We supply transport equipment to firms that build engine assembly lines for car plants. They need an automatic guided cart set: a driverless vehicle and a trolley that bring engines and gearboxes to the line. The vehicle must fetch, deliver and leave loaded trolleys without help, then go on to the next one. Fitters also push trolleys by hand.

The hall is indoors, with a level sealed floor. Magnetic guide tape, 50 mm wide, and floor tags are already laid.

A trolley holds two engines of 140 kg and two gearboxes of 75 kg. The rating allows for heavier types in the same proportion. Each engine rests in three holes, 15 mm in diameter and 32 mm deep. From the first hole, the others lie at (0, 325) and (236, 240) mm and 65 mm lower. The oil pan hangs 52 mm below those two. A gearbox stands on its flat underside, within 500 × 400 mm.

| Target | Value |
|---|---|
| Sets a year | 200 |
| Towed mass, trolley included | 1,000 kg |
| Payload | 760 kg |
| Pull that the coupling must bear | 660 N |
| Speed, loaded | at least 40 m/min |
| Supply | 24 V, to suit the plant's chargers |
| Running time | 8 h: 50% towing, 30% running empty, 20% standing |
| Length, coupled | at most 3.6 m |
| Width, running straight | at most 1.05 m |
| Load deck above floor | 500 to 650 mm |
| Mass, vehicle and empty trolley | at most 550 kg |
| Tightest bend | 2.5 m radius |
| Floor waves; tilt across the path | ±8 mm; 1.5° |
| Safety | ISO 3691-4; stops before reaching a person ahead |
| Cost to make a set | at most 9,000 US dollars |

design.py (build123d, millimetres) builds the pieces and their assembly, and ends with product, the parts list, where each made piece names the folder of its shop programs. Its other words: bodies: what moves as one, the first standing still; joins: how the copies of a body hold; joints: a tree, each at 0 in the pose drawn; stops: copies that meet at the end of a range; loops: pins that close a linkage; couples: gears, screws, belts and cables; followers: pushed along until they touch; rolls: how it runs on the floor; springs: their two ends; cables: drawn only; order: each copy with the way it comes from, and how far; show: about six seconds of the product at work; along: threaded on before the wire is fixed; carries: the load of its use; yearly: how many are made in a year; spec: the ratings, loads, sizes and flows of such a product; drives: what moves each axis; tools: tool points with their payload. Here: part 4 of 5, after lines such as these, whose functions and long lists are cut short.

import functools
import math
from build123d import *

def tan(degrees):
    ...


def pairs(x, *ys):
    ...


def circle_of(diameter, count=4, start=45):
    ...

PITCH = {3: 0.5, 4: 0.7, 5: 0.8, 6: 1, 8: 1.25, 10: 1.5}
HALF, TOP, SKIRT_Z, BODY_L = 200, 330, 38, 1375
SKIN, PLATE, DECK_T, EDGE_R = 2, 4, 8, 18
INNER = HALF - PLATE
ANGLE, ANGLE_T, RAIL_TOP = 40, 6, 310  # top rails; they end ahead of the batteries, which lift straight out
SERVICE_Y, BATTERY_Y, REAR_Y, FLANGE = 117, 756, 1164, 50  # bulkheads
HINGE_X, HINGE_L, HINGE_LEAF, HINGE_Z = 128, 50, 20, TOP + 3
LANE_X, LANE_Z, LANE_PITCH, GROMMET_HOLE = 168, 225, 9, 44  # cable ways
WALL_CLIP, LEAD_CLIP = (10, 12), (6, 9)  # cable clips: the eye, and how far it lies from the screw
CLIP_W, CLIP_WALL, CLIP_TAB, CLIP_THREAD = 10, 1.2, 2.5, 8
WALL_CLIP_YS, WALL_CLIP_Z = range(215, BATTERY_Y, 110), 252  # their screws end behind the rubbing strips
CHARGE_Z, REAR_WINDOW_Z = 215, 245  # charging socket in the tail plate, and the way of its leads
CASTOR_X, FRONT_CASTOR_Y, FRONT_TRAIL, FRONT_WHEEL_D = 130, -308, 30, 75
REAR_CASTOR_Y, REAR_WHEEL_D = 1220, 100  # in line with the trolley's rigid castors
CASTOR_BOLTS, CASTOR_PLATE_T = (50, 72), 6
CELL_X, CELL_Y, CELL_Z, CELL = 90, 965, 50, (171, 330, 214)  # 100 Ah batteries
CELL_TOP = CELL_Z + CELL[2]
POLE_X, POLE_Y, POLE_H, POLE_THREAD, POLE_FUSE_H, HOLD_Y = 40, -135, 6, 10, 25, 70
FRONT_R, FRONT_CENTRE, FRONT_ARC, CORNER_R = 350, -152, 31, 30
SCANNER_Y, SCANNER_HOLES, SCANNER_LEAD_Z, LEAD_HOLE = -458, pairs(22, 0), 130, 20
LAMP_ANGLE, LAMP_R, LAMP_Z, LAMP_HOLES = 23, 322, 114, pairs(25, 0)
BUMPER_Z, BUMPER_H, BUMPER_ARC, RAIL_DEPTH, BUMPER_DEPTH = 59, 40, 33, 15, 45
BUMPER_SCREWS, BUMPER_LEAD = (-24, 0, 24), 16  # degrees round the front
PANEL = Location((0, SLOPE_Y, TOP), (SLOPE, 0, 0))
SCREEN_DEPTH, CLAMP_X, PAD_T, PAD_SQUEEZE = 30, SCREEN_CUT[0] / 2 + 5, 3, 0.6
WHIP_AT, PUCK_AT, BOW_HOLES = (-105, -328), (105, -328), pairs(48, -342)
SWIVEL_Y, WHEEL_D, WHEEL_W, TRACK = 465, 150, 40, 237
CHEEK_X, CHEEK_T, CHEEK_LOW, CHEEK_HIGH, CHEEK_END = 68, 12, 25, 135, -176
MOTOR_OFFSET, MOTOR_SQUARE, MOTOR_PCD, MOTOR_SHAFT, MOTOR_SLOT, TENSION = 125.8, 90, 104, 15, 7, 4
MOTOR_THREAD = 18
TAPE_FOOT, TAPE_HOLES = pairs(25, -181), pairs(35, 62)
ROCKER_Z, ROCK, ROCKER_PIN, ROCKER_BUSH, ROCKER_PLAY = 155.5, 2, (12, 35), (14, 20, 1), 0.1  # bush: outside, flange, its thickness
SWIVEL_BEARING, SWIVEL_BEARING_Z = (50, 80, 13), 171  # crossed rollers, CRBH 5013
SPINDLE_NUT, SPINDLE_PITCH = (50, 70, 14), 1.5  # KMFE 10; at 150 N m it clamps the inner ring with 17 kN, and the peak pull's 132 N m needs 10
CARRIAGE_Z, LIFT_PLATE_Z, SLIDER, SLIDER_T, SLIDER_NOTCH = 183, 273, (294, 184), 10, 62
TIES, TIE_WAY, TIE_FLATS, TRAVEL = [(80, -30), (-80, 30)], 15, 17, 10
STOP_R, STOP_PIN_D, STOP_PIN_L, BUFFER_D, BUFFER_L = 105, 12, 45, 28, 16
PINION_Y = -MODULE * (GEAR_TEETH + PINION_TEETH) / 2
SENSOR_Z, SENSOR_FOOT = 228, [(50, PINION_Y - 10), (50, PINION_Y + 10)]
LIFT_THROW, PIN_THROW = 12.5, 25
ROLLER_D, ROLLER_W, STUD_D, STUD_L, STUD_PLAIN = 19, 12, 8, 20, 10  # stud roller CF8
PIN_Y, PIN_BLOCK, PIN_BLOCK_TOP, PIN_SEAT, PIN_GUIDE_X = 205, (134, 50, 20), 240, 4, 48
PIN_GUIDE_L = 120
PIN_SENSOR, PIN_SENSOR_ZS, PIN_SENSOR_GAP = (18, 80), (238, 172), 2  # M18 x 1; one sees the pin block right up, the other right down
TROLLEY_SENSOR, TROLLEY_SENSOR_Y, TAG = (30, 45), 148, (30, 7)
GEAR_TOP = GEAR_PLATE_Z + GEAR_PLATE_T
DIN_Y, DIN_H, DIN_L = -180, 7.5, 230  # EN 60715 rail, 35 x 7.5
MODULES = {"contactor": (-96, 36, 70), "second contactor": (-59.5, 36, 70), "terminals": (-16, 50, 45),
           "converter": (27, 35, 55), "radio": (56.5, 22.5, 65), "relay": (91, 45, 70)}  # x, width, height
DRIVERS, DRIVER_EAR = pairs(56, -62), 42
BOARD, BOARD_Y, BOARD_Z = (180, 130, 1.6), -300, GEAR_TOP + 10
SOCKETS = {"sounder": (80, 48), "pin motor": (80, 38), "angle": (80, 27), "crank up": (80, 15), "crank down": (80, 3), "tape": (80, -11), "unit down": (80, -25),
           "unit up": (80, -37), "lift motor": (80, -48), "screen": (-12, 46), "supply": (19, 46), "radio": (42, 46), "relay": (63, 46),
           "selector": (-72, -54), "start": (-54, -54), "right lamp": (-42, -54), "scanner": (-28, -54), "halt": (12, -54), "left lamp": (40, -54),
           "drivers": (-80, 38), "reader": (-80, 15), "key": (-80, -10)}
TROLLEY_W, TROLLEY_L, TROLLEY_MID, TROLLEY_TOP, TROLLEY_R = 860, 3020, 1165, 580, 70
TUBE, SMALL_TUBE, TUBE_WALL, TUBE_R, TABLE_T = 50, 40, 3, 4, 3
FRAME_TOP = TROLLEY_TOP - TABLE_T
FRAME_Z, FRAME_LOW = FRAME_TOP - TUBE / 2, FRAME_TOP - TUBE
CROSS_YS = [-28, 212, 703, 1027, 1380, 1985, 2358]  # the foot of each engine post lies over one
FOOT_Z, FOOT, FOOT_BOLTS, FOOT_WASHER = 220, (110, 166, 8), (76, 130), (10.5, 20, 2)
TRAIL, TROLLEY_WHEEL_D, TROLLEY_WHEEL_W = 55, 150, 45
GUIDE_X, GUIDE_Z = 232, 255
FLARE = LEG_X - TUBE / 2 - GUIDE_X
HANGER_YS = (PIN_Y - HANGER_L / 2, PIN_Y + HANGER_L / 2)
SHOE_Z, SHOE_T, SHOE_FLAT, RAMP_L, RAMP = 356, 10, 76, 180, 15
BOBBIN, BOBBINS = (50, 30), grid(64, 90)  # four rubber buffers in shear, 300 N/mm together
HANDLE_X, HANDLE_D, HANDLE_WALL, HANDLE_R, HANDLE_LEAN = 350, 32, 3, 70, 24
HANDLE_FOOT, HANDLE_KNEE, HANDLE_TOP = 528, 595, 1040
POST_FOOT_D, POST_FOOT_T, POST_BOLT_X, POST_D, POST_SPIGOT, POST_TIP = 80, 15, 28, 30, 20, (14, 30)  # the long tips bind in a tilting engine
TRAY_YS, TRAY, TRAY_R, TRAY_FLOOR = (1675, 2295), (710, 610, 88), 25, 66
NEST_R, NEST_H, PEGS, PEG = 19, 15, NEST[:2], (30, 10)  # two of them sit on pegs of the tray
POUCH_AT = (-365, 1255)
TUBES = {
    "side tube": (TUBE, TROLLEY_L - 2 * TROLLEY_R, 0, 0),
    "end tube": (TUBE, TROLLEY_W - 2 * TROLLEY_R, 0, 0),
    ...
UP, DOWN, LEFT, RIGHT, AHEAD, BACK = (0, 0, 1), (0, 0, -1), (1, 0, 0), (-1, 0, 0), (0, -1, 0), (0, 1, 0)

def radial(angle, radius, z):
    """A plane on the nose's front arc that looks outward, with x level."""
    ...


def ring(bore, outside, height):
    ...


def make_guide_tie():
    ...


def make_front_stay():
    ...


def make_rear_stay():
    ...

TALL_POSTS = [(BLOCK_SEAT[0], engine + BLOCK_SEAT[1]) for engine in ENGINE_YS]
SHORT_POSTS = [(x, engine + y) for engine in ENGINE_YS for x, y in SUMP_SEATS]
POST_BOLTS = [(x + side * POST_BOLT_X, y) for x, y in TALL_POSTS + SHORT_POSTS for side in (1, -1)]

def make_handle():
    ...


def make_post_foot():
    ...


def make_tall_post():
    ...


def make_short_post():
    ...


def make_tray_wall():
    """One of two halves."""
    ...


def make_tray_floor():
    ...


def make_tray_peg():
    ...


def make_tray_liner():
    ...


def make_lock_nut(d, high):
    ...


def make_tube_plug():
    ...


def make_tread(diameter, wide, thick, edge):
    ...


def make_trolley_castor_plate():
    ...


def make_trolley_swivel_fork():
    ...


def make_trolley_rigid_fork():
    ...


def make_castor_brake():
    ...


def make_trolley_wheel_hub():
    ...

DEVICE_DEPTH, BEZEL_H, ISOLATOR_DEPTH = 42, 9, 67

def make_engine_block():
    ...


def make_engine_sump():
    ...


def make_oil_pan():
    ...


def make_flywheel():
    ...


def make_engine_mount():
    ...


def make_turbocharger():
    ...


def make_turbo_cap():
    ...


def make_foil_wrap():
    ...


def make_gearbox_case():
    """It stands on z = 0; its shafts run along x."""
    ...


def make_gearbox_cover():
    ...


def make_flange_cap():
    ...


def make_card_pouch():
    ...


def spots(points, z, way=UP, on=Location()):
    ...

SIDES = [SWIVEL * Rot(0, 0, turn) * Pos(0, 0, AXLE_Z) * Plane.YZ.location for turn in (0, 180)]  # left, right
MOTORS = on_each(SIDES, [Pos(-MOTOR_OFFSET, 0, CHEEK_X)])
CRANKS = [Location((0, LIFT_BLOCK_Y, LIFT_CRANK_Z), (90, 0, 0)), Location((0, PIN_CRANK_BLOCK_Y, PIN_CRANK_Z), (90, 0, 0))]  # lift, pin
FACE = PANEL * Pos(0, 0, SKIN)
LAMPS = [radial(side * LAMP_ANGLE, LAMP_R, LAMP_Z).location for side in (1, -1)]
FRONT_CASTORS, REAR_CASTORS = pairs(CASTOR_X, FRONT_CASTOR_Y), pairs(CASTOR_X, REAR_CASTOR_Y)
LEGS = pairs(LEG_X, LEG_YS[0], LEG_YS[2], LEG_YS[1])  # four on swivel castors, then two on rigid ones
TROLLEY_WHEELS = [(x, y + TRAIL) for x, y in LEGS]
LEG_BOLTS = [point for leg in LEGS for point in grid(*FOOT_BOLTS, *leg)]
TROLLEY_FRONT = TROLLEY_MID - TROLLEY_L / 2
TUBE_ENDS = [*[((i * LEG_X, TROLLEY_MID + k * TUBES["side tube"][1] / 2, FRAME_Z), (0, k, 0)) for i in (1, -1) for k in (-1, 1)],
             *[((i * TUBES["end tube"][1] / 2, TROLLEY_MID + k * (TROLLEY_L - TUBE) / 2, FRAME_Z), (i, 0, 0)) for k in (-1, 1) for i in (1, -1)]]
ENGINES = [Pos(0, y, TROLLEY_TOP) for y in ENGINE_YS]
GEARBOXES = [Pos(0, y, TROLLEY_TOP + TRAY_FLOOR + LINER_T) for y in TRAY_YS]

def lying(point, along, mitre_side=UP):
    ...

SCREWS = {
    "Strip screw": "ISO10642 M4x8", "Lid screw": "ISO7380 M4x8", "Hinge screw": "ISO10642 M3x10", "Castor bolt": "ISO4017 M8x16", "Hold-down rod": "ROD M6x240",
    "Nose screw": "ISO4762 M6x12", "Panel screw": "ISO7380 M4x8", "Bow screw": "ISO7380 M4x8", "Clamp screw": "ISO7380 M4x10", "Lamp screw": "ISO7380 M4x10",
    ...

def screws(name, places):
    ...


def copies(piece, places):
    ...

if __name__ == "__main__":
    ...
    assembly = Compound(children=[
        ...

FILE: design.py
        *copies(make_guide_tie(), [lying((x, y, GUIDE_Z), LEFT) for x, y in pairs(GUIDE_X + (FLARE + SMALL_TUBE / 2) / 2, TROLLEY_MID)]),  # Guide tie
        *copies(make_front_stay(), spots(pairs(GUIDE_X, HANGER_YS[1]), GUIDE_Z + (SMALL_TUBE + TUBES["front stay"][1]) / 2)),  # Front stay
        *copies(make_rear_stay(), spots(pairs(GUIDE_X, CROSS_YS[5]), FRAME_LOW - TUBES["rear stay"][1] / 2)),  # Rear stay
        Pos(0, TROLLEY_FRONT - HANDLE_D / 2, HANDLE_FOOT) * make_handle(),  # Handle-1
        *copies(make_tube_plug(), spots(pairs(HANDLE_X, TROLLEY_FRONT - HANDLE_D / 2), HANDLE_FOOT)),  # Tube plug
        *copies(make_tray_wall(), [Location((0, y, TROLLEY_TOP), (0, 0, turn)) for y in TRAY_YS for turn in (0, 180)]),  # Tray wall
        *copies(make_tray_floor(), [Pos(0, y, TROLLEY_TOP + TRAY_FLOOR - TABLE_T) for y in TRAY_YS]),  # Tray floor
        *copies(make_tray_peg(), [place for y in TRAY_YS for place in spots(PEGS, TROLLEY_TOP + TRAY_FLOOR, UP, Pos(0, y))]),  # Tray peg
        *copies(make_tray_liner(), [Pos(0, y, TROLLEY_TOP + TRAY_FLOOR) for y in TRAY_YS]),  # Tray liner
        *copies(make_post_foot(), spots(TALL_POSTS + SHORT_POSTS, TROLLEY_TOP)),  # Post foot
        *copies(make_tall_post(), spots(TALL_POSTS, TROLLEY_TOP + 2)),  # Tall post
        *copies(make_short_post(), spots(SHORT_POSTS, TROLLEY_TOP + 2)),  # Short post
        *screws("Foot bolt", spots(POST_BOLTS, TROLLEY_TOP + POST_FOOT_T)),  # Foot bolt
        *copies(make_lock_nut(8, 9.2), spots(POST_BOLTS, FRAME_TOP, DOWN)),  # Foot nut
        *copies(make_trolley_castor_plate(), spots(LEGS[:4], 0)),  # Trolley castor plate
        *copies(make_trolley_swivel_fork(), spots(LEGS[:4], 0)),  # Trolley swivel fork
        *copies(make_castor_brake(), spots(LEGS[:4], 0)),  # Castor brake
        *copies(make_trolley_rigid_fork(), spots(LEGS[4:], 0)),  # Trolley rigid fork
        *copies(make_trolley_wheel_hub(), spots(TROLLEY_WHEELS, TROLLEY_WHEEL_D / 2, LEFT)),  # Trolley wheel hub
        *copies(make_tread(TROLLEY_WHEEL_D, TROLLEY_WHEEL_W, 14, 8), spots(TROLLEY_WHEELS, TROLLEY_WHEEL_D / 2, LEFT)),  # Trolley tyre
        *copies(ring(*FOOT_WASHER), spots(LEG_BOLTS, FOOT_Z + FOOT[2])),  # Trolley castor washer
        *screws("Trolley castor bolt", spots(LEG_BOLTS, FOOT_Z + FOOT[2] + FOOT_WASHER[2])),  # Trolley castor bolt
        *copies(make_lock_nut(10, 11.4), spots(LEG_BOLTS, FOOT_Z - CASTOR_PLATE_T, DOWN)),  # Trolley castor nut

        *copies(make_engine_block(), ENGINES),  # Engine block
        *copies(make_engine_sump(), ENGINES),  # Engine sump
        *copies(make_oil_pan(), ENGINES),  # Oil pan
        *copies(make_flywheel(), ENGINES),  # Flywheel
        *copies(make_engine_mount(), ENGINES),  # Engine mount
        *copies(make_turbocharger(), ENGINES),  # Turbocharger
        *copies(make_turbo_cap(), ENGINES),  # Turbo cap
        *copies(make_foil_wrap(), ENGINES),  # Foil wrap
        *copies(make_gearbox_case(), GEARBOXES),  # Transmission case
        *copies(make_gearbox_cover(), GEARBOXES),  # Transmission cover
        *copies(make_flange_cap(), GEARBOXES),  # Flange cap
        Pos(*POUCH_AT, TROLLEY_TOP) * make_card_pouch(),  # Card pouch-1
    ])


# ---- The product

def n(name, *numbers):
    return [f"{name}-{k}" for k in numbers]


def upto(name, last, first=1):
    return n(name, *range(first, last + 1))


def each(k, *names):
    return [f"{name}-{k}" for name in names]


def made(material, finish, *names):
    return {name: {"folder": name.lower().replace(" ", "_"), "material": material, "finish": finish} for name in names}


def bought(what, finish, material, grams, *threads, **more):
    return {"bought": what, "finish": finish, "material": material, "grams": grams, **({"threads": list(threads)} if threads else {}), **more}


def thread(male, d, start, end, pitch=None):
    return {"male": male, "d": d, "pitch": pitch or PITCH[d], "from": list(start), "to": list(end)}


def stud(d, start, end, pitch=None):
    return thread(True, d, (0, 0, start), (0, 0, end), pitch)


def sockets(d, points, start, end, pitch=None):
    return [thread(False, d, (x, y, start), (x, y, end), pitch) for x, y in points]


WHITE, CREAM, BLACK, ZINC = "#eceeec paint", "#dcd8c2 paint", "black paint", "zinc steel"
S235, DC01, C45, ALU = "mild steel S235", "steel DC01", "steel C45", "aluminium 6061-T6"
DRIVE_MOTOR = "brushless geared motor 24 V 200 W, 3000 rpm, 20:1, 90 mm flange, with Hall sensors and spring brake with hand release and release switch"
LIFT_MOTOR, PIN_MOTOR = "worm geared motor 24 V 40 W, 8 rpm, 20 N m, hollow shaft 14", "worm geared motor 24 V 40 W, 15 rpm, 12 N m, hollow shaft 14"
SWIVEL_RING, CRANK_RING = "crossed roller bearing CRBH 5013, sealed, 50 x 80 x 13", "double-row angular ball bearing 3204-2RS, 20 x 47 x 20.6"
DRIVE_WHEEL = "drive wheel 150 x 40, polyurethane on steel, bore 20 with keyway"
FRONT_CASTOR, REAR_CASTOR, TROLLEY_CASTOR = "swivel castor 75 x 30, 120 kg", "rigid castor 100 x 30, 150 kg", "sprung castor 150 x 45, 300 kg, 15 mm of travel, rigid or swivel with brake"
SCREEN_UNIT, SCANNER, ISOLATOR_HANDLE = "touchscreen 7 inch, 24 V 5 W", "safety laser scanner 24 V 3 W, 4 m, 270 degrees, two safe outputs, eight switched fields", "padlockable isolator handle 66 x 66"
ANGLE_SENSOR, HINGE = "Hall angle sensor 5 V, PL d, two channels, 360 degrees, shaft 6", "butt hinge 50 x 40, stainless"
ENGINE, TRANSMISSION = "car engine, four cylinders (the load)", "dual-clutch transmission (the load)"
BARREL = stud(22, 0, -14, 1)

PIECES = {
    **made(S235, WHITE, "Side plate", "Front plate", "Tail plate", "Service bulkhead", "Battery bulkhead", "Rear bulkhead", "Left top rail", "Right top rail",
           "Front deck", "Rear deck", "Deck rib", "Battery tray", "Battery stop", "Nose lug", "Bumper rail"),
    **made(DC01, WHITE, "Front lid", "Battery lid", "Service flap", "Nose hood", "Nose crown", "Nose brow", "Lamp mask", "Nose apron", "Slot roof", "Scanner shelf", "Lamp tab"),
    **made(S235, ZINC, "Battery strap", "Cheek", "Top plate", "Base plate", "End washer", "Carriage", "Lift plate", "Bridge", "Electrics plate"),
    **made(DC01, ZINC, "Chain guard", "Sensor bracket", "Relief bracket", "Screen clamp"),
    **made(C45, "blackened steel", "Cartridge", "Axle", "Spindle", "Swivel housing", "Swivel gear", "Crank", "Pillar", "Yoke", "Tow pin", "Rocker block"),
    **made(S235, "blackened steel", "Inner spacer", "Outer spacer", "Sprocket spacer"),
    **made("hardened shaft steel", "steel", "Guide post", "Lift post"),
    **made(ALU, "aluminium", "Lift crank block", "Pin crank block", "Pin block", "Guide sleeve"),
    **made("aluminium 5052-H32", "aluminium", "Tape bracket", "Name plate"),
    **made("phosphor bronze", "bronze", "Guide bush"),
    **made("spring steel", "blackened steel", "Load spring", "Pin spring"),
    **made("stainless steel 304", "stainless steel", "Control panel"),
    **made("acetal (POM)", "#77796f plastic", "Rubbing strip"),
    **made("acetal (POM)", "white plastic", "Sensor pinion"),
    **made("FR4", "green", "Control board"),
    **made(S235, CREAM, "Trolley deck", "Tube cap", "Frame corner", "Foot plate", "Tow catch", "Handle", "Tray wall", "Tray floor", "Tray peg", *[name.capitalize() for name in TUBES]),
    **made("structural steel S355", ZINC, "Catch shoe", "Catch stop"),
    **made(S235, BLACK, "Post foot", "Tall post", "Short post"),
    **made("HDPE", "black plastic", "Tray liner"),
    **made("structural steel S355", ZINC, "Tension plate"),
    **made(C45, "blackened steel", "Tie sleeve", "Spring seat"),
    **{name: {"bought": code} for name, code in {
        **SCREWS, "Tray nut": "CLINCH M6", "Panel nut": "CLINCH M4", "Hinge nut": "ISO10511 M3", "Aerial nut": "ISO4035 M8", "Sensor nut": "ISO4035 M10x0.75", "Strap nut": "ISO7040 M6",
        "Foot nut": "ISO7040 M8", "Trolley castor nut": "ISO7040 M10", "Dowel": "ISO2338 5x20", "Block dowel": "ISO2338 6x20", "Stop pin": "ISO2338 12x45",
        "Rocker pin": "ISO2338 12x35", "Sensor dowel": "ISO2338 4x12", "Crank flag": "ISO2338 6x20", "Jack nut": "ISO4032 M6", "Trolley castor washer": "ISO7089 M10",
        "Axle bearing inner": "BEARING 6204", "Axle bearing outer": "BEARING 6204"}.items()},
    "Grommet": bought("grommet 44 x 38 for 4 mm plate", "black rubber", "rubber EPDM", 8),
    "Deck grommet": bought("grommet 44 x 38 for 8 mm plate", "black rubber", "rubber EPDM", 8),
    "Lead grommet": bought("grommet 20 x 14 for 2 mm sheet", "black rubber", "rubber EPDM", 2),
    "Power grommet": bought("split strain-relief grommet 44, five cables", "black rubber", "rubber EPDM", 15),
    "Signal grommet": bought("split strain-relief grommet 44, nine cables", "black rubber", "rubber EPDM", 15),
    "Battery grommet": bought("split strain-relief grommet 44, three cables", "black rubber", "rubber EPDM", 16),
    "Tape lead grommet": bought("split strain-relief grommet 12 x 5", "black rubber", "rubber EPDM", 1.3),
    "Angle lead grommet": bought("split strain-relief grommet 12 x 4", "black rubber", "rubber EPDM", 1.4),
    "Motor lead grommet": bought("split strain-relief grommet 12 x 8", "black rubber", "rubber EPDM", 1.1),
    "Wall clip": bought("screw-on cable clip 10 with latching bow", "black plastic", "PA6", 1.1),
    "Lead clip": bought("screw-on cable clip 6 with latching bow", "black plastic", "PA6", 0.7),
    "Cable tie": bought("cable tie 250 x 4.8", "black plastic", "PA6", 1.4, flexible=True),
    "Clamp pad": bought("self-adhesive rubber strip 6 x 3", "black rubber", "rubber EPDM", 1.8),
    "Lock washer": bought("wedge lock washer pair DIN 25201 M8", ZINC, "steel", 1.6),
    "Pin wiper": bought("wiper grommet for a 25 mm rod", "black rubber", "rubber NBR", 4),
    "Fixed hinge leaf": bought(HINGE, "stainless steel", "stainless steel 304", 20),
    "Moving hinge leaf": bought(HINGE, "stainless steel", "stainless steel 304", 16),
    "Front castor plate": bought(FRONT_CASTOR, ZINC, "steel", 380),
    "Front castor fork": bought(FRONT_CASTOR, ZINC, "steel", 300),
    "Front castor wheel": bought(FRONT_CASTOR, "#2e302e plastic", "PA6", 130),
    "Rear castor fork": bought(REAR_CASTOR, ZINC, "steel", 480),
    "Rear castor wheel": bought(REAR_CASTOR, "#2e302e plastic", "PA6", 230),
    "Bumper": bought("safety edge switch 45 x 36, curved, on an aluminium carrier", "#2c2c2a rubber", "rubber EPDM", 600,
                     *[thread(False, 6, radial(a, FRONT_R + RAIL_DEPTH, 0).origin, radial(a, FRONT_R + RAIL_DEPTH + 12, 0).origin) for a in BUMPER_SCREWS]),
    "Lamp": bought("LED signal lamp, green, 24 V 2 W", "#1d3a2a plastic", "PC", 80, *sockets(4, LAMP_HOLES, 0, 9)),
    "Scanner": bought(SCANNER, "#3f6288 paint", "aluminium", 200, *sockets(3, SCANNER_HOLES, 0, 8)),
    "Scanner hood": bought(SCANNER, "black plastic", "PC", 50),
    "Whip aerial": bought("folding whip aerial 2.4 GHz", "black plastic", "ABS", 20, stud(8, 0, -12)),
    "Puck aerial": bought("stub aerial 433 MHz", "black plastic", "ABS", 20, stud(8, 0, -12)),
    "Bow handle": bought("bow handle 96 x 30", "chrome", "steel", 50, *sockets(4, pairs(BOW_HOLES[0][0], 0), 0, 10)),
    "Touchscreen": bought(SCREEN_UNIT, "#2a2c2a plastic", "ABS", 700, *sockets(4, pairs(95, -30, 30), -SCREEN_DEPTH, 10 - SCREEN_DEPTH)),
    "Screen fascia": bought(SCREEN_UNIT, "aluminium", "aluminium", 30),
    "Screen window": bought(SCREEN_UNIT, "#3a3d40 plastic", "PET", 30),
    "Legend plate": bought("legend holder 30 x 57 for 22 mm devices", "black plastic", "PA6", 3),
    "Bezel": bought("front ring for 22 mm devices", "chrome", "zinc", 10),
    "Mode selector": bought("selector switch 22 mm, 24 V, three positions, the third with spring return and two contacts", "black plastic", "PA6", 35, BARREL),
    "Start button": bought("push button 22 mm, green, 24 V", "#3f9a78 plastic", "PA6", 30, BARREL),
    "Halt button": bought("push button 22 mm, red, 24 V", "#cf5570 plastic", "PA6", 30, BARREL),
    "Reset button": bought("push button 22 mm, yellow, 24 V", "#cfc850 plastic", "PA6", 30, BARREL),
    "Key switch": bought("key switch 22 mm, 24 V", "chrome", "zinc", 60, BARREL),
    "Emergency stop": bought("emergency stop button 22 mm, head 40, two break contacts", "#c02a2a plastic", "PA6", 60, BARREL),
    "Stop collar": bought("emergency stop collar 60", "#e0d030 plastic", "PA6", 6),
    "Charge meter": bought("panel voltmeter 24 V for a 22 mm hole", "black plastic", "ABS", 30, BARREL),
    "Ring nut": bought("ring nut M22 x 1", "black plastic", "PA6-GF30", 4, *sockets(22, [(0, 0)], 0, 6, 1)),
    "Isolator plate": bought(ISOLATOR_HANDLE, "#e0a010 plastic", "PA6", 50, BARREL),
    "Isolator knob": bought(ISOLATOR_HANDLE, "#7a1410 plastic", "PA6", 25),
    "Isolator": bought("isolator switch 63 A, centre mounting", "grey plastic", "PA6-GF30", 130, *sockets(22, [(0, 0)], -SKIN, -18, 1)),
    "Cartridge circlip": bought("circlip DIN 472 47 x 1.75", "blackened steel", "spring steel", 7, flexible=True),
    "Spindle nut": bought("lock nut KMFE 10, M50 x 1.5, with locking screw", "steel", "steel", 180, *sockets(SPINDLE_NUT[0], [(0, 0)], 0, SPINDLE_NUT[2], SPINDLE_PITCH)),
    "Spring shim": bought("supporting ring DIN 988 SS 45 x 55 x 3", "blackened steel", "spring steel", 18),
    "Axle key": bought("parallel key DIN 6885 A 6 x 6 x 45", "steel", C45, 12),
    "Wheel sprocket": bought("sprocket 06B-1, 21 teeth, bore 20 with keyway", "blackened steel", C45, 190),
    "Motor sprocket": bought("sprocket 06B-1, 14 teeth, bore 15 with keyway", "blackened steel", C45, 110, thread(False, 5, (0, 15.5, 13), (0, MOTOR_SHAFT / 2, 13))),
    "Chain": bought("roller chain 06B-1, 44 links", "steel", "steel", 170),
    "Drive wheel hub": bought(DRIVE_WHEEL, BLACK, "steel", 1900),
    "Drive tyre": bought(DRIVE_WHEEL, "#262826 plastic", "TPU", 280),
    "Drive motor": bought(DRIVE_MOTOR, "#3a3c40 paint", "aluminium", 4100, *sockets(6, circle_of(MOTOR_PCD), 0, -MOTOR_THREAD)),
    "Motor shaft": bought(DRIVE_MOTOR, "steel", "steel", 96),
    "Tape sensor": bought("magnetic tape sensor, 16 points, 24 V 1 W", "black paint", "aluminium", 250, *[thread(False, 4, (x, 0, z), (x, -10, z)) for x, z in TAPE_HOLES]),
    "Swivel bearing inner": bought(SWIVEL_RING, "steel", "bearing steel 100Cr6", 130),
    "Swivel bearing outer": bought(SWIVEL_RING, "steel", "bearing steel 100Cr6", 160),
    "Rocker bush": bought("flanged bush 12 x 14 x 17, bronze lined with PTFE", "bronze", "phosphor bronze", 7),
    "Ball bush": bought("linear ball bearing KH2540-PP, sealed, 25 x 35 x 40", "steel", "bearing steel 100Cr6", 66),
    "Sleeve circlip": bought("circlip without lugs SB 35 x 1.2", "blackened steel", "spring steel", 2.2, flexible=True),
    "Angle sensor": bought(ANGLE_SENSOR, "aluminium", "aluminium", 60, stud(10, 0, -8, 0.75)),
    "Sensor shaft": bought(ANGLE_SENSOR, "steel", "stainless steel 303", 10),
    "Buffer": bought("polyurethane buffer sleeve 28 x 12 x 16, 90 Shore A", "black rubber", "TPU", 10),
    "Buffer screw": bought("shoulder screw ISO 7379 12 x 16, M10", "blackened steel", "steel", 40, stud(10, -BUFFER_L, -BUFFER_L - 16)),
    "Pin guide screw": bought("shoulder screw ISO 7379 12 x 120, M10", "blackened steel", "steel", 132, stud(10, -PIN_GUIDE_L, -PIN_GUIDE_L - 16)),
    "Crank bearing inner": bought(CRANK_RING, "steel", "bearing steel 100Cr6", 60),
    "Crank bearing outer": bought(CRANK_RING, "steel", "bearing steel 100Cr6", 100),
    "Crank circlip": bought("circlip DIN 471 20 x 1.2", "blackened steel", "spring steel", 1.5, flexible=True),
    "Crank key": bought("parallel key DIN 6885 A 5 x 5 x 25", "steel", C45, 5),
    "Cam roller": bought("stud track roller CF8, sealed, 19 x 11, stud 8", "steel", "bearing steel 100Cr6", 29, stud(STUD_D, -STUD_PLAIN, -STUD_L)),
    "Lift motor": bought(LIFT_MOTOR, "#8a8d90 paint", "aluminium", 1500),
    "Lift motor shaft": bought(LIFT_MOTOR, "steel", "steel", 92),
    "Pin motor": bought(PIN_MOTOR, "#8a8d90 paint", "aluminium", 1500),
    "Pin motor shaft": bought(PIN_MOTOR, "steel", "steel", 92),
    "Proximity sensor": bought("inductive proximity sensor 24 V, range 4", "#e0b020 plastic", "PBT-GF30", 20),
    "Linear bearing": bought("flanged plain bush 25 x 35 x 80, bronze with graphite plugs", "bronze", "phosphor bronze", 450),
    "Pin sensor": bought("inductive safety sensor M18 x 1, PL d, two outputs, 24 V, range 5 on all metals", "chrome", "brass", 70, stud(PIN_SENSOR[0], 0, PIN_SENSOR[1], 1)),
    "Pin sensor nut": bought("lock nut M18 x 1", "chrome", "brass", 8, *sockets(PIN_SENSOR[0], [(0, 0)], 0, 4, 1)),
    "Trolley sensor": bought("coded transponder safety sensor M30 x 1.5, PL e, two outputs, 24 V, range 30", "chrome", "brass", 90, stud(TROLLEY_SENSOR[0], 0, TROLLEY_SENSOR[1], 1.5)),
    "Trolley sensor nut": bought("lock nut M30 x 1.5", "chrome", "brass", 18, *sockets(TROLLEY_SENSOR[0], [(0, 0)], 0, 5, 1.5)),
    "Trolley tag": bought("coded transponder 30 x 7 for mounting on metal", "black plastic", "PBT-GF30", 7),
    "Catch buffer": bought("rubber-metal buffer 50 x 30, 70 Shore A, M10 stud and M10 thread", "black rubber", "rubber", 120, stud(10, 0, -SHOE_T), *sockets(10, [(0, 0)], BOBBIN[1], BOBBIN[1] - 12)),
    "Battery": bought("sealed lead battery 12 V 100 Ah, with handle", "#303234 plastic", "ABS", 30000, *sockets(6, pairs(POLE_X, POLE_Y), CELL[2] + POLE_H, CELL[2] + POLE_H - POLE_THREAD)),
    "Pole fuse": bought("twin fuse block for a battery pole, 60 A and 30 A", "#b02020 plastic", "PA6-GF30", 70),
    "Charge socket": bought("charging socket 24 V 25 A, fused, with pilot contact and cap", "chrome", "zinc", 110, stud(28, 0, -14, 1.5)),
    "Breather": bought("breather M28 x 1.5 with dust cap", "chrome", "zinc", 90, stud(28, 0, -14, 1.5)),
    "Socket nut": bought("lock nut M28 x 1.5", "chrome", "brass", 15, *sockets(28, [(0, 0)], 0, 5, 1.5)),
    "Plate spacer": bought("spacer 10 x 4.3 x 6", ZINC, "steel", 4),
    "DIN rail": bought("top-hat rail EN 60715 35 x 7.5", ZINC, "steel", 75),
    "Contactor": bought("DC contactor 24 V 63 A, with mirror contact", "#50545a plastic", "PA6", 380),
    "Terminal block": bought("distribution terminal block 63 A with blade fuses 25 A, 25 A, 7.5 A and 1 A", "#9a9c98 plastic", "PA6", 140),
    "Converter": bought("DC-DC converter 24 V to 24 V, 120 W", "#b8bcc0 plastic", "PC", 250),
    "Radio": bought("radio modem 24 V 2 W", "#2a4a7a plastic", "PC", 160),
    "Safety relay": bought("configurable safety relay PL e with speed monitor, two channels, 24 V 3 W", "#e8c820 plastic", "PA6", 260),
    "Motor driver": bought("brushless driver 24 V, 15 A, 30 A peak, with inrush limiter, safe torque off, brake output and release input", "black paint", "aluminium", 320),
    "Standoff": bought("hexagon standoff M3 x 10, male and female", "brass", "brass", 2, stud(3, 0, -6), *sockets(3, [(0, 0)], 10, 3)),
    "Tag reader": bought("RFID tag reader 24 V 2 W", "black plastic", "PBT-GF30", 300),
    "Main fuse": bought("fuse 50 A in its holder", "black plastic", "PA6-GF30", 70),
    "Sounder": bought("melody sounder 24 V 2 W", "black plastic", "ABS", 70),
    "Tube plug": bought("ribbed plug for tube 32 x 3", "white plastic", "LDPE", 8),
    "Trolley castor plate": bought(TROLLEY_CASTOR, BLACK, "steel", 1000),
    "Trolley swivel fork": bought(TROLLEY_CASTOR, BLACK, "steel", 2400),
    "Castor brake": bought(TROLLEY_CASTOR, ZINC, "steel", 400),
    "Trolley rigid fork": bought(TROLLEY_CASTOR, BLACK, "steel", 3000),
    "Trolley wheel hub": bought(TROLLEY_CASTOR, BLACK, "cast iron", 1500),
    "Trolley tyre": bought(TROLLEY_CASTOR, "#b9b8a4 plastic", "TPU", 300),
    "Engine block": bought(ENGINE, "#161715 paint", "cast iron", 112000, prop=True),
    "Engine sump": bought(ENGINE, "aluminium", "aluminium", 4500, prop=True),
    "Oil pan": bought(ENGINE, BLACK, "steel", 1500, prop=True),
    "Flywheel": bought(ENGINE, "blackened steel", "steel", 11000, prop=True),
    "Engine mount": bought(ENGINE, "aluminium", "aluminium", 1800, prop=True),
    "Turbocharger": bought(ENGINE, "#7d7a72 paint", "steel", 9000, prop=True),
    "Turbo cap": bought(ENGINE, "#c8cc14 plastic", "LDPE", 40, prop=True),
    "Foil wrap": bought(ENGINE, "aluminium", "aluminium", 160, prop=True),
    "Transmission case": bought(TRANSMISSION, "aluminium", "aluminium", 73500, prop=True),
    "Transmission cover": bought(TRANSMISSION, BLACK, "steel", 1450, prop=True),
    "Flange cap": bought(TRANSMISSION, "black plastic", "LDPE", 50, prop=True),
    "Card pouch": bought("pouch for the job cards (the load)", "black plastic", "PVC", 150, prop=True),
}

TROLLEY_SWIVELS, TROLLEY_ALL, BOTH = (1, 2, 3, 4), (1, 2, 3, 4, 5, 6), ((1, "left"), (2, "right"))
ENGINE_PARTS = ("Engine block", "Engine sump", "Oil pan", "Flywheel", "Engine mount", "Turbocharger", "Turbo cap", "Foil wrap")
TRANSMISSION_PARTS = ("Transmission case", "Transmission cover", "Flange cap")
TROLLEY_COUNTS = {
    "Trolley deck": 1, "Side tube": 2, "End tube": 2, "Cross tube": 7, "Stringer": 4, "Frame corner": 4, "Leg": 6, "Foot plate": 6, "Hanger stub": 4, "Hanger side": 2, "Hanger beam": 2,
    "Tow catch": 1, "Guide rail": 2, "Guide flare": 4, "Guide tie": 2, "Front stay": 2, "Rear stay": 2, "Handle": 1, "Tray wall": 4, "Tray floor": 2, "Tray liner": 2, "Post foot": 6,
    "Tall post": 2, "Short post": 4, "Foot bolt": 12, "Foot nut": 12, "Trolley castor plate": 4, "Trolley rigid fork": 2, "Trolley castor bolt": 24, "Trolley castor nut": 24, "Card pouch": 1,
    "Tube cap": 8, "Tube plug": 2, "Catch shoe": 1, "Catch stop": 1, "Catch buffer": 4, "Catch bolt": 4, "Tray peg": 4, "Name plate": 1,
    "Trolley castor washer": 24, "Trolley tag": 1, "Tag screw": 1, **dict.fromkeys(ENGINE_PARTS + TRANSMISSION_PARTS, 2)}

UNIT_COUNTS = {
    "Top plate": 1, "Cheek": 2, "Cartridge": 2, "Cartridge screw": 8, "Axle bearing outer": 4, "Outer spacer": 2, "Cartridge circlip": 2, "Drive motor": 2, "Motor screw": 8, "Chain": 2,
    "Chain guard": 2, "Guard screw": 4, "Cheek screw": 4, "Dowel": 2, "Base plate": 1, "Base screw": 4, "Tape bracket": 1, "Bracket screw": 2, "Tape sensor": 1, "Tape sensor screw": 2,
    "Stop pin": 1, "Rocker block": 2, "Rocker bush": 2, "Rocker screw": 4, "Tension plate": 2, "Jack screw": 2, "Jack nut": 4}
CRANK_PARTS = ("Crank", "Crank bearing inner", "Crank circlip", "Crank key", "Crank flag", "Cam roller")


def counted(counts):
    return [copy for name, count in counts.items() for copy in upto(name, count)]


BODIES = {
    "frame": upto("Side plate", 2),
    "flap": ["Service flap-1", *upto("Moving hinge leaf", 2), *upto("Hinge screw", 8, 5), *upto("Hinge nut", 8, 5)],
    "lift crank": [*each(1, *CRANK_PARTS), "Lift motor shaft-1"],
    "lift plate": ["Lift plate-1", "Yoke-1", *upto("Yoke screw", 2), *upto("Tie sleeve", 2), *upto("Tie screw", 2), *upto("Guide bush", 2)],
    "carriage": [*each(1, "Carriage", "Swivel housing", "Swivel bearing outer", "Sensor bracket", "Angle sensor", "Sensor nut"), *n("Dowel", 3, 4),
                 *counted({"Guide sleeve": 4, "Ball bush": 8, "Sleeve circlip": 4, "Sleeve screw": 12, "Load spring": 4, "Housing screw": 8, "Buffer": 2, "Buffer screw": 2, "Sensor bracket screw": 2,
                           "Sensor dowel": 2, "Relief bracket": 2, "Relief screw": 4, "Tape lead grommet": 1, "Angle lead grommet": 1, "Motor lead grommet": 2, "Spring shim": 4})],
    "spindle": [*each(1, "Spindle", "Swivel bearing inner", "Spindle nut", "Swivel gear"), *upto("Rocker pin", 2)],
    "drive unit": counted(UNIT_COUNTS) + upto("Dowel", 8, 5) + each(5, "Lead clip", "Lead clip screw"),
    "pinion": each(1, "Sensor pinion", "Sensor shaft", "Pinion set screw"),
    **{f"{side} wheel": [*each(k, "Axle", "Inner spacer", "Sprocket spacer", "Axle key", "Wheel sprocket", "Drive wheel hub", "Drive tyre", "End washer", "Lock washer", "Axle screw"),
                         *n("Axle bearing inner", 2 * k - 1, 2 * k)] for k, side in BOTH},
    **{f"{side} motor": each(k, "Motor shaft", "Motor sprocket", "Sprocket set screw") for k, side in BOTH},
    "pin crank": [*each(2, *CRANK_PARTS), "Pin motor shaft-1"],
    "tow pin": each(1, "Tow pin", "Pin block", "Pin screw"),
    **{f"{side} castor": [f"Front castor fork-{k}"] for k, side in BOTH},
    **{f"{side} front wheel": [f"Front castor wheel-{k}"] for k, side in BOTH},
    **{f"{side} rear wheel": [f"Rear castor wheel-{k}"] for k, side in BOTH},
    "trolley": counted(TROLLEY_COUNTS),
    **{f"trolley castor {k}": each(k, "Trolley swivel fork", "Castor brake") for k in TROLLEY_SWIVELS},
    **{f"trolley wheel {k}": each(k, "Trolley wheel hub", "Trolley tyre") for k in TROLLEY_ALL},
}


def joined(how, one, *others):
    return [[other, one, how] for other in others]


def paired(how, ones, others):
    return [[a, b, how] for a, b in zip(ones, others, strict=True)]


CROSS_PLATES = each(1, "Front plate", "Service bulkhead", "Battery bulkhead", "Rear bulkhead", "Tail plate")
DIN_MODULES = upto("Contactor", 2) + each(1, "Terminal block", "Converter", "Radio", "Safety relay")
JOINS = [
    # Frame and trolley: MIG. Nose: TIG, ground flush.
    *joined("weld", "Side plate-1", *CROSS_PLATES, *each(1, "Left top rail", "Front deck", "Rear deck", "Battery tray")),
    *joined("weld", "Side plate-2", *CROSS_PLATES, *each(1, "Right top rail", "Front deck", "Rear deck", "Battery tray")),
    *joined("weld", "Front deck-1", "Front plate-1", "Service bulkhead-1", *upto("Deck rib", 2)),
    *joined("weld", "Front plate-1", *upto("Deck rib", 2)),
    *joined("weld", "Rear deck-1", "Rear bulkhead-1", "Tail plate-1"),
    *paired("weld", upto("Battery stop", 2), upto("Side plate", 2)),
    *joined("weld", "Nose hood-1", *each(1, "Nose crown", "Nose brow", "Lamp mask", "Nose apron", "Slot roof"), *upto("Nose lug", 4)),
    *joined("weld", "Scanner shelf-1", "Lamp mask-1", "Slot roof-1", *upto("Lamp tab", 2)),
    ["Slot roof-1", "Nose brow-1", "weld"], ["Lamp mask-1", "Nose apron-1", "weld"], ["Bumper rail-1", "Nose apron-1", "weld"],
    *joined("weld", "Trolley deck-1", *counted({"Side tube": 2, "End tube": 2, "Cross tube": 7, "Tray wall": 4})),
    *[join for k in (1, 2) for join in (
        *joined("weld", f"Side tube-{k}", *upto("Cross tube", 7), *n("Leg", k, k + 2, k + 4), *n("Hanger stub", k, k + 2), *n("Frame corner", 2 * k - 1, 2 * k)),
        *joined("weld", f"End tube-{k}", *n("Stringer", 2 * k - 1, 2 * k), *n("Frame corner", k, 5 - k)),
        *joined("weld", f"Cross tube-{6 * k - 5}", *n("Stringer", 2 * k - 1, 2 * k)),
        *joined("weld", f"Hanger side-{k}", *n("Hanger stub", k, k + 2), *upto("Hanger beam", 2)),
        *joined("weld", f"Hanger beam-{k}", *n("Hanger stub", 2 * k - 1, 2 * k), "Tow catch-1"),
        *joined("weld", f"Guide rail-{k}", *n("Guide flare", k, k + 2), *each(k, "Guide tie", "Front stay", "Rear stay")),
        *joined("weld", f"Tray floor-{k}", *n("Tray wall", 2 * k - 1, 2 * k), *n("Tray peg", 2 * k - 1, 2 * k)), [*n("Tray wall", 2 * k - 1, 2 * k), "weld"])],
    *joined("weld", "Hanger beam-2", *upto("Front stay", 2)),
    *joined("weld", "Cross tube-6", *upto("Rear stay", 2)),
    *paired("weld", upto("Foot plate", 6), upto("Leg", 6)),
    *paired("weld", upto("Guide flare", 4) + upto("Guide tie", 2), upto("Leg", 6)),
    *paired("weld", upto("Tall post", 2) + upto("Short post", 4), upto("Post foot", 6)),
    *paired("weld", upto("Tube cap", 8), n("Side tube", 1, 1, 2, 2) + n("End tube", 1, 1, 2, 2)),
    ["Handle-1", "End tube-1", "weld"], ["Catch stop-1", "Catch shoe-1", "weld"], ["Name plate-1", "End tube-1", "glue"],
    *joined("press", "Handle-1", *upto("Tube plug", 2)),
    # A clinch nut holds by its knurl and undercut; its shank is drawn plain
    *joined("press", "Battery tray-1", *upto("Tray nut", 2)),
    *joined("press", "Nose hood-1", *upto("Panel nut", 4)),
    # Inner rings on k5 seats, and clamped or clipped as well; the outer rings slide in and are shut in.
    *paired("press", upto("Axle bearing inner", 4), n("Axle", 1, 1, 2, 2)),
    *joined("press", "Spindle-1", "Swivel bearing inner-1", "Swivel gear-1", *upto("Rocker pin", 2)),
    *joined("press", "Swivel housing-1", *n("Dowel", 3, 4)),
    *paired("press", upto("Dowel", 2), upto("Cheek", 2)),
    ["Stop pin-1", "Top plate-1", "press"],
    *[join for k in (1, 2) for join in (
        *joined("press", f"Crank-{k}", *each(k, "Crank bearing inner", "Crank flag")),
        *joined("press", f"Rocker block-{k}", f"Rocker bush-{k}", *n("Dowel", 2 * k + 3, 2 * k + 4)))],
    *paired("press", upto("Ball bush", 8), n("Guide sleeve", 1, 1, 2, 2, 3, 3, 4, 4)),
    *joined("press", "Carriage-1", *upto("Sensor dowel", 2)),
    *joined("press", "Lift plate-1", *upto("Guide bush", 2)),
    *joined("press", "Lift crank block-1", *n("Block dowel", 1, 2)),
    *joined("press", "Pin crank block-1", *n("Block dowel", 3, 4)),
    *joined("snap", "DIN rail-1", *DIN_MODULES),
    ["Cable tie-1", "Lift motor-1", "tie"],
    *joined("glue", "Control panel-1", *upto("Clamp pad", 2)),
    *joined("rests", "Battery tray-1", *upto("Battery", 2)),  # one strap also clamps both blocks down
    *paired("rests", upto("Tray liner", 2), upto("Tray floor", 2)),
    *paired("rests", upto("Transmission case", 2), upto("Tray liner", 2)),
    *paired("rests", upto("Engine block", 2), upto("Tall post", 2)),
    *paired("rests", n("Engine sump", 1, 1, 2, 2), upto("Short post", 4)),
    ["Card pouch-1", "Trolley deck-1", "rests"],
]


def hinge(name, on, point, axis, moves=None, **more):
    return {"name": name, "type": "hinge", "on": on, "moves": moves or name, "at": list(point), "axis": list(axis), **more}


def slide(*where, **more):
    return {**hinge(*where, **more), "type": "slide"}


FLAP_OPEN = 183
JOINTS = [
    hinge("lift crank", "frame", CRANKS[0].position, AHEAD, range=[0, 180]),
    slide("lift", "frame", (0, SWIVEL_Y, LIFT_PLATE_Z), UP, "lift plate", range=[0, 2 * LIFT_THROW]),
    slide("suspension", "lift plate", (0, SWIVEL_Y, CARRIAGE_Z), UP, "carriage", range=[-TRAVEL, TRAVEL], after={"lift crank": 180}),
    hinge("swivel", "carriage", (0, SWIVEL_Y, SWIVEL_BEARING_Z + SWIVEL_BEARING[2] / 2), UP, "spindle", range=[-90, 90]),
    hinge("rocker", "spindle", (0, SWIVEL_Y, ROCKER_Z), BACK, "drive unit", range=[-ROCK, ROCK], after={"lift crank": 180}),
    hinge("pinion", "carriage", (0, SWIVEL_Y + PINION_Y, SENSOR_Z), UP),
    *[hinge(f"{side} wheel", "drive unit", (SIDES[k - 1] * Pos(0, 0, CHEEK_X)).position, LEFT) for k, side in BOTH],
    *[hinge(f"{side} motor", "drive unit", MOTORS[k - 1].position, LEFT) for k, side in BOTH],
    hinge("pin crank", "frame", CRANKS[1].position, AHEAD, range=[0, 180]),
    slide("tow pin", "frame", (0, PIN_Y, RAIL_TOP), UP, range=[-2 * PIN_THROW, 0]),
    hinge("flap", "frame", (0, 0, HINGE_Z), LEFT, range=[0, FLAP_OPEN], holds_by="hand"),
    *[hinge(f"{side} castor", "frame", (*FRONT_CASTORS[k - 1], 92), UP) for k, side in BOTH],
    *[hinge(f"{side} front wheel", f"{side} castor", (FRONT_CASTORS[k - 1][0], FRONT_CASTOR_Y + FRONT_TRAIL, FRONT_WHEEL_D / 2), LEFT) for k, side in BOTH],
    *[hinge(f"{side} rear wheel", "frame", (*REAR_CASTORS[k - 1], REAR_WHEEL_D / 2), LEFT) for k, side in BOTH],
    slide("trolley", "frame", (0, PIN_Y, GUIDE_Z), BACK, range=[0, 1750], after={"pin crank": 180}, comes_out=True, lifts_off=True),
    *[hinge(f"trolley castor {k}", "trolley", (*LEGS[k - 1], 200), UP) for k in TROLLEY_SWIVELS],
    *[hinge(f"trolley wheel {k}", f"trolley castor {k}" if k in TROLLEY_SWIVELS else "trolley", (*TROLLEY_WHEELS[k - 1], TROLLEY_WHEEL_D / 2), LEFT) for k in TROLLEY_ALL],
]


def put(what, way=None, travel=60, **more):
    return {"put": [what] if isinstance(what, str) else list(what), **({"from": list(way), "travel": travel} if way else {}), **more}


def group(name, *steps):
    return {"group": name, "steps": list(steps)}


def side_steps(k):
    """One cheek with its axle, motor, chain and wheel."""
    out, inward, keyway = (LEFT, RIGHT, BACK) if k == 1 else (RIGHT, LEFT, AHEAD)
    return group(
        f"side {k}",
        put(f"Cartridge-{k}"), put(each(2 * k, "Axle bearing inner", "Axle bearing outer"), inward, 70), put(f"Outer spacer-{k}", inward), put(f"Inner spacer-{k}", inward),
        put(each(2 * k - 1, "Axle bearing inner", "Axle bearing outer"), inward), put(f"Cartridge circlip-{k}", inward), put(f"Axle-{k}", inward, 130),
        put(f"Cheek-{k}", out, 90), put(upto("Cartridge screw", 4 * k, 4 * k - 3), inward), put(f"Dowel-{k}", UP),
        group(f"jack {k}", put(f"Jack screw-{k}"), put(f"Jack nut-{2 * k - 1}", keyway), put(f"Tension plate-{k}", keyway), put(f"Jack nut-{2 * k}", keyway, 130)),
        put(each(k, "Drive motor", "Motor shaft"), inward), put(f"@jack {k}", out), put(upto("Motor screw", 4 * k, 4 * k - 3), out),
        put(f"Sprocket spacer-{k}", out, 80), put(f"Axle key-{k}", keyway), put(f"Wheel sprocket-{k}", out), put(f"Motor sprocket-{k}", out), put(f"Sprocket set screw-{k}", UP),
        put(f"Chain-{k}", in_place="opened"), put(each(k, "Drive wheel hub", "Drive tyre"), out), put(f"End washer-{k}", out), put(f"Lock washer-{k}", out), put(f"Axle screw-{k}", out),
        put(f"Chain guard-{k}", UP, 110), put(n("Guard screw", 2 * k - 1, 2 * k), UP))


def crank_steps(k, name, *more):
    return group(
        f"{name.lower()} drive",
        put(f"{name} crank block-1"), put(each(k, "Crank bearing inner", "Crank bearing outer"), BACK), put(f"Crank-{k}", AHEAD, 80), put(f"Crank circlip-{k}", BACK), put(f"Crank key-{k}", LEFT),
        put([f"{name} motor-1", f"{name} motor shaft-1"], BACK), put(upto("Worm motor screw", 4 * k, 4 * k - 3), BACK, 80), put(f"Crank flag-{k}", LEFT), put(f"Cam roller-{k}", AHEAD),
        put(n("Proximity sensor", 2 * k - 1, 2 * k), AHEAD), put(upto("Switch screw", 4 * k, 4 * k - 3), AHEAD), *more)


def sleeve_steps(k):
    return group(f"sleeve {k}", put(f"Guide sleeve-{k}"), put(f"Ball bush-{2 * k - 1}", UP, 90), put(f"Ball bush-{2 * k}", UP), put(f"Sleeve circlip-{k}", UP)), put(f"@sleeve {k}", UP)


def rocker_steps(k, out, inward):
    return group(f"rocker {k}", put(f"Rocker block-{k}"), put(f"Rocker bush-{k}", inward), put(n("Dowel", 2 * k + 3, 2 * k + 4), DOWN)), put(f"@rocker {k}", out)


OUTWARD, INWARD = tuple(Plane(PANEL).z_dir), tuple(-Plane(PANEL).z_dir)
# Screws in tapped metal go in with medium thread locker. Each weldment is coated before anything is fitted to it.
ORDER = [
    put("Side plate-1"), put("Left top rail-1", RIGHT), put("Front deck-1", RIGHT), put(CROSS_PLATES, RIGHT), put(["Rear deck-1", "Battery tray-1"], RIGHT, 400), put(upto("Deck rib", 2), UP, 230),
    group("right side", put("Side plate-2"), put("Right top rail-1", LEFT)), put("@right side", RIGHT),
    put(upto("Battery stop", 2), UP, 290), put(upto("Tray nut", 2), DOWN),
    *[put(each(k, "Front castor plate", "Front castor fork", "Front castor wheel"), DOWN) for k in (1, 2)],
    *[put(each(k, "Rear castor fork", "Rear castor wheel"), DOWN, 110) for k in (1, 2)],
    put(upto("Castor bolt", 16)[::2], DOWN, 140), put(upto("Castor bolt", 16)[1::2], path=[[0, 0, -17], [0, 45, 0], [0, 0, -125]]),
    put("Rubbing strip-1", LEFT), put(upto("Strip screw", 7), LEFT), put("Rubbing strip-2", RIGHT), put(upto("Strip screw", 14, 8), RIGHT),
    put(upto("Grommet", 2) + each(1, "Power grommet", "Signal grommet", "Battery grommet"), AHEAD, 20),
    put(upto("Wall clip", 4), RIGHT), put(upto("Wall clip screw", 4), RIGHT), put(upto("Wall clip", 9, 5), LEFT), put(upto("Wall clip screw", 9, 5), LEFT),
    put("Deck grommet-1", UP, 20), put("Charge socket-1", BACK), put("Socket nut-1", AHEAD, 20), put("Breather-1", AHEAD), put("Socket nut-2", BACK, 20),
    put(upto("Pin sensor", 2), BACK), put(n("Pin sensor nut", 2, 4), BACK, 70), put(n("Pin sensor nut", 1, 3), path=[[0, -70, 0], [0, 0, 180]]),
    put(["Main fuse-1", "Sounder-1"], path=[[0, -60, 0], [0, 0, 100]]), put(upto("Service screw", 4), path=[[0, -60, 0], [0, 0, 100]]), put("Tag reader-1", DOWN), put(upto("Reader screw", 2), DOWN),
    group("drive module",
          put("Bridge-1"), put(upto("Guide post", 4) + upto("Lift post", 2) + upto("Pillar", 2), DOWN), put(upto("End washer", 10, 3), UP), put(upto("Post screw", 8), UP),
          put("Linear bearing-1", UP), put(upto("Linear bearing screw", 4), UP), put(upto("Lead clip", 3), DOWN, 140), put(upto("Lead clip screw", 3), DOWN, 140),
          put("Trolley sensor-1", UP), put("Trolley sensor nut-1", UP), put("Trolley sensor nut-2", DOWN),
          group("pin", put("Pin block-1"), put("Tow pin-1", UP), put("Pin screw-1", DOWN)), put("@pin", DOWN, 200),
          put(upto("Pin spring", 2), DOWN), put(upto("Spring seat", 2), DOWN), put(upto("Pin guide screw", 2), DOWN, 150),
          crank_steps(2, "Pin"), put("@pin drive", path=[[0, 30, 0], [0, 0, -220]]), put(n("Block dowel", 3, 4), UP), put(n("Block screw", 3, 4), UP),
          group("sprung unit",
                put("Swivel housing-1"), put(each(1, "Swivel bearing inner", "Swivel bearing outer"), UP),
                group("pinned spindle", put("Spindle-1"), put("Rocker pin-1", AHEAD), put("Rocker pin-2", BACK)), put("@pinned spindle", DOWN), put("Spindle nut-1", UP), put(n("Dowel", 3, 4), UP),
                group("bushed carriage", put("Carriage-1"), put(upto("Sensor dowel", 2), UP), *[step for k in (1, 2, 3, 4) for step in sleeve_steps(k)], put(upto("Sleeve screw", 12), DOWN),
                      put(upto("Buffer", 2), DOWN), put(upto("Buffer screw", 2), DOWN),
                      put(upto("Relief bracket", 2), UP), put(upto("Relief screw", 4), UP), put(each(1, "Tape lead grommet", "Angle lead grommet"), LEFT), put(upto("Motor lead grommet", 2), RIGHT)),
                put("@bushed carriage", UP), put(upto("Housing screw", 8), UP, 110), put("Swivel gear-1", UP, 90),
                group("angle pick-up", put("Sensor bracket-1"), put(["Angle sensor-1", "Sensor shaft-1"], UP), put("Sensor nut-1", DOWN), put("Sensor pinion-1", DOWN), put("Pinion set screw-1", LEFT, 10)),
                put("@angle pick-up", UP, 90), put(upto("Sensor bracket screw", 2), UP, 100), put(upto("Spring shim", 4), UP, 80), put(upto("Load spring", 4), UP, 80),
                group("bushed lift plate", put("Lift plate-1"), put(upto("Guide bush", 2), DOWN), put("Yoke-1", DOWN), put(upto("Yoke screw", 2), UP)),
                put("@bushed lift plate", UP), put(upto("Tie sleeve", 2), DOWN, 150), put(upto("Tie screw", 2), UP, 100),
                *rocker_steps(1, AHEAD, BACK), *rocker_steps(2, BACK, AHEAD),
                group("wheel unit", put("Top plate-1"), put("Stop pin-1", UP), side_steps(1), put("@side 1", DOWN), side_steps(2), put("@side 2", DOWN, 160), put(upto("Cheek screw", 4), UP)),
                put("@wheel unit", DOWN), put(upto("Rocker screw", 4), DOWN, 170),
                group("base", put("Base plate-1"), put("Lead clip-5", UP), put("Lead clip screw-5", UP),
                      put("Tape bracket-1", UP), put(upto("Bracket screw", 2), UP), put("Tape sensor-1", AHEAD), put(upto("Tape sensor screw", 2), BACK)),
                put("@base", DOWN, 90), put(upto("Base screw", 4), DOWN)),
          put("@sprung unit", DOWN, 200),
          crank_steps(1, "Lift", put("Lead clip-4", DOWN), put("Lead clip screw-4", DOWN), put("Cable tie-1", in_place="tied")),
          put("@lift drive", BACK, 120), put(n("Block dowel", 1, 2), UP), put(n("Block screw", 1, 2), UP)),
    put("@drive module", UP, 340), put(upto("Bridge screw", 8), UP),
    group("electrics",
          put("Electrics plate-1"), put(["DIN rail-1", *upto("Motor driver", 2), *upto("Standoff", 6)], UP), put(upto("Rail screw", 2) + upto("Driver screw", 4), UP),
          put("Control board-1", UP), put(upto("Board screw", 6), UP), put(DIN_MODULES, UP)),
    put(upto("Plate spacer", 4), UP), put("@electrics", UP, 220), put(upto("Plate screw", 4), UP),
    put(upto("Battery", 2), UP, 290),
    put(upto("Hold-down rod", 2), UP, 300), put("Battery strap-1", UP, 110), put(upto("Strap nut", 2), UP, 110), put("Pole fuse-1", UP, 110), put("Pole screw-1", UP, 110),
    group("nose",
          put("Nose hood-1"), put("Nose crown-1", UP), put("Nose brow-1", AHEAD), put("Slot roof-1", DOWN, 170),
          group("shelf", put("Scanner shelf-1"), put(upto("Lamp tab", 2), DOWN)), put("@shelf", AHEAD, 120), put("Lamp mask-1", AHEAD, 110),
          put("Nose apron-1", AHEAD), put("Bumper rail-1", AHEAD), put(upto("Nose lug", 4), DOWN, 90), put(upto("Panel nut", 4), INWARD, 20), put("Lead grommet-1", AHEAD, 120),
          put("Bumper-1", AHEAD), *[put(f"Bumper screw-{k + 1}", tuple(-radial(angle, 0, 0).z_dir), 40) for k, angle in enumerate(BUMPER_SCREWS)],
          put(upto("Lamp", 2), DOWN, 110), *[put(n("Lamp screw", 2 * k + 1, 2 * k + 2), tuple(-Plane(lamp).z_dir), 20) for k, lamp in enumerate(LAMPS)],
          put(["Scanner-1", "Scanner hood-1"], path=[[0, 0, 7], [0, -90, 0]]), put(upto("Scanner screw", 2), DOWN, 80),
          put(each(1, "Whip aerial", "Puck aerial", "Bow handle"), OUTWARD), put(upto("Aerial nut", 2) + upto("Bow screw", 2), INWARD, 15)),
    put("@nose", UP, 300), put(upto("Nose screw", 4), UP),
    group("panel",
          put("Control panel-1"), put(each(1, "Touchscreen", "Screen fascia", "Screen window"), OUTWARD),
          put(upto("Clamp pad", 2), INWARD), put(upto("Screen clamp", 2), INWARD), put(upto("Clamp screw", 4), INWARD),
          put([*upto("Legend plate", 4), "Stop collar-1"], OUTWARD), put(upto("Bezel", 5), OUTWARD),
          put(each(1, "Mode selector", "Start button", "Halt button", "Reset button", "Key switch", "Emergency stop", "Charge meter"), OUTWARD), put(upto("Ring nut", 7), INWARD),
          put(["Isolator plate-1", "Isolator knob-1"], OUTWARD), put("Isolator-1", INWARD)),
    group("lid", put("Front lid-1"), put("Pin wiper-1", UP)), put("@lid", UP, 100), put("Battery lid-1", UP), put(upto("Lid screw", 8), UP),
    group("hinged flap", put("Service flap-1"), *[put(each(k, "Fixed hinge leaf", "Moving hinge leaf"), UP) for k in (1, 2)], put(upto("Hinge screw", 8, 5), UP), put(upto("Hinge nut", 8, 5), DOWN)),
    put("@hinged flap", UP), put(upto("Hinge screw", 4), UP), put(upto("Hinge nut", 4), path=[[0, 0, -50], [0, -200, 0], [0, 0, 90]]),
    put("@panel", OUTWARD, 90), put(upto("Panel screw", 4), OUTWARD),
    group("loaded trolley",
          put("Side tube-1"), put(upto("Cross tube", 7), RIGHT), put("Side tube-2", RIGHT), put(upto("Stringer", 4), DOWN), put(upto("End tube", 2), DOWN),
          *[put(f"Tube cap-{k}", way, 80) for k, (_, way) in enumerate(TUBE_ENDS, 1)], put(upto("Frame corner", 4), DOWN),
          put(upto("Leg", 6) + upto("Hanger stub", 4), DOWN), put(upto("Hanger side", 2), DOWN), put(upto("Hanger beam", 2), DOWN), put("Tow catch-1", DOWN),
          put(upto("Front stay", 2) + upto("Rear stay", 2), DOWN), put(upto("Guide rail", 2), DOWN), put(upto("Guide flare", 4) + upto("Guide tie", 2), DOWN), put(upto("Foot plate", 6), DOWN),
          put("Trolley deck-1", UP), put("Handle-1", AHEAD),
          *[step for k in (1, 2) for step in (group(f"tray {k}", put(f"Tray floor-{k}"), put(n("Tray peg", 2 * k - 1, 2 * k), UP),
                                                    put(f"Tray wall-{2 * k - 1}", UP, 90), put(f"Tray wall-{2 * k}", UP, 90)), put(f"@tray {k}", UP, 100))],
          *[step for k, post in enumerate(upto("Tall post", 2) + upto("Short post", 4), 1) for step in (group(f"post {k}", put(f"Post foot-{k}"), put(post, UP)), put(f"@post {k}", UP))],
          put(upto("Foot bolt", 12), UP), put(upto("Foot nut", 12), DOWN, 20),
          *[put(each(k, "Trolley castor plate", "Trolley swivel fork", "Castor brake", "Trolley wheel hub", "Trolley tyre"), DOWN) for k in TROLLEY_SWIVELS],
          *[put([f"Trolley rigid fork-{k}", *each(k + 4, "Trolley wheel hub", "Trolley tyre")], DOWN) for k in (1, 2)],
          *[put(upto(name, 4 * k, 4 * k - 3), path=[[0, 0, z], [math.copysign(140, x), 0, 0]])
            for k, (x, _) in enumerate(LEGS, 1) for name, z in (("Trolley castor washer", 4), ("Trolley castor bolt", 40), ("Trolley castor nut", -17))],
          group("sprung shoe", put("Catch shoe-1"), put("Catch stop-1", DOWN), put(upto("Catch buffer", 4), UP), put("Trolley tag-1", DOWN), put("Tag screw-1", DOWN)),
          put("@sprung shoe", DOWN, 400), put(upto("Catch bolt", 4), UP, 20),
          put(upto("Tube plug", 2), DOWN), put("Name plate-1", AHEAD), put(upto("Tray liner", 2), UP),
          *[put(each(k, *parts), UP) for k in (1, 2) for parts in (ENGINE_PARTS, TRANSMISSION_PARTS)], put("Card pouch-1", UP)),
    put("@loaded trolley", UP, 400),  # in use the vehicle drives under it with the pin down
]


# ---- Wiring

def cable(d, *route, finish="black rubber"):
    """route: corners, and a body's name where the cable passes over to that body; the corner before the name hangs free."""
    corners, bodies, body = [], [], "frame"
    for item in route:
        if isinstance(item, str):
            body = item
        else:
            corners.append(Vector(item))
            bodies.append(body)
    legs = [b - a for a, b in zip(corners, corners[1:])]
    through = [(bodies[0], corners[0], legs[0])]
    for k, (before, after) in enumerate(zip(legs, legs[1:]), 1):
        reach = 5 * d * tan(before.get_angle(after) / 2) if bodies[k] == bodies[k + 1] else min(before.length, after.length) - 6 * d
        through += [(bodies[k], corners[k] - before.normalized() * reach, before), (bodies[k + 1], corners[k] + after.normalized() * reach, after)]
    through.append((body, corners[-1], legs[-1]))
    through = [point for point, following in zip(through, through[1:]) if (following[1] - point[1]).length > 1.5] + through[-1:]
    return {"d": d, "finish": finish, "through": [[name, [round(v, 2) for v in point], [round(v, 4) for v in way.normalized()]] for name, point, way in through]}


def plugged(name, z):
    """Down from z into a socket of the board."""
    x, y = SOCKETS[name]
    return (x, BOARD_Y + y, z), (x, BOARD_Y + y, BOARD_Z + BOARD[2])


def clamped(name, across, along, z):
    """Down from z into a terminal of a module on the rail."""
    x, _, high = MODULES[name]
    return (x + across, DIN_Y + along, z), (x + across, DIN_Y + along, GEAR_TOP + DIN_H + high - 20 * (abs(along) > 24))


def on_driver(k, across, along, z):
    x, y = DRIVERS[k]
    return (x + across, y + along, z), (x + across, y + along, GEAR_TOP + 35)


def on_pole(x, z):
    return (x, CELL_Y + POLE_Y, z), (x, CELL_Y + POLE_Y, CELL_TOP + POLE_H)


def behind(point, depth=DEVICE_DEPTH, free=22):
    """Out of the back of a device on the slope."""
    return (FACE * Pos(*point, -depth)).position, (FACE * Pos(*point, -depth - free)).position


def service_loop(point, name):
    """From a button to the board, with the slack to lift the panel 150 mm and reach the plug."""
    x = SOCKETS[name][0]
    return cable(3, *behind(point), (point[0], LOOP_Y, 202), (x, LOOP_Y, 168), *plugged(name, 168))


def from_tail(x, z, to_x, to_z):
    """From the charging socket through the rear bulkhead and on between the batteries' handles."""
    return *[(x, BODY_L - y, CHARGE_Z + z) for y in (14, 50)], *[(to_x, y, to_z) for y in (REAR_Y + 60, POLES_Y + 45)]


def lane(side, column, row, *ys):
    return [(side * (LANE_X + LANE_PITCH * column), y, LANE_Z + LANE_PITCH * row) for y in ys]


def along_the_wall(side, out, up, start, end):
    """Through the clips of a side plate, so far from the middle of their eyes."""
    eye, reach = WALL_CLIP
    return [(side * (INNER - CLIP_WALL - eye / 2 + out), y, WALL_CLIP_Z - reach + up) for y in (start, end)]
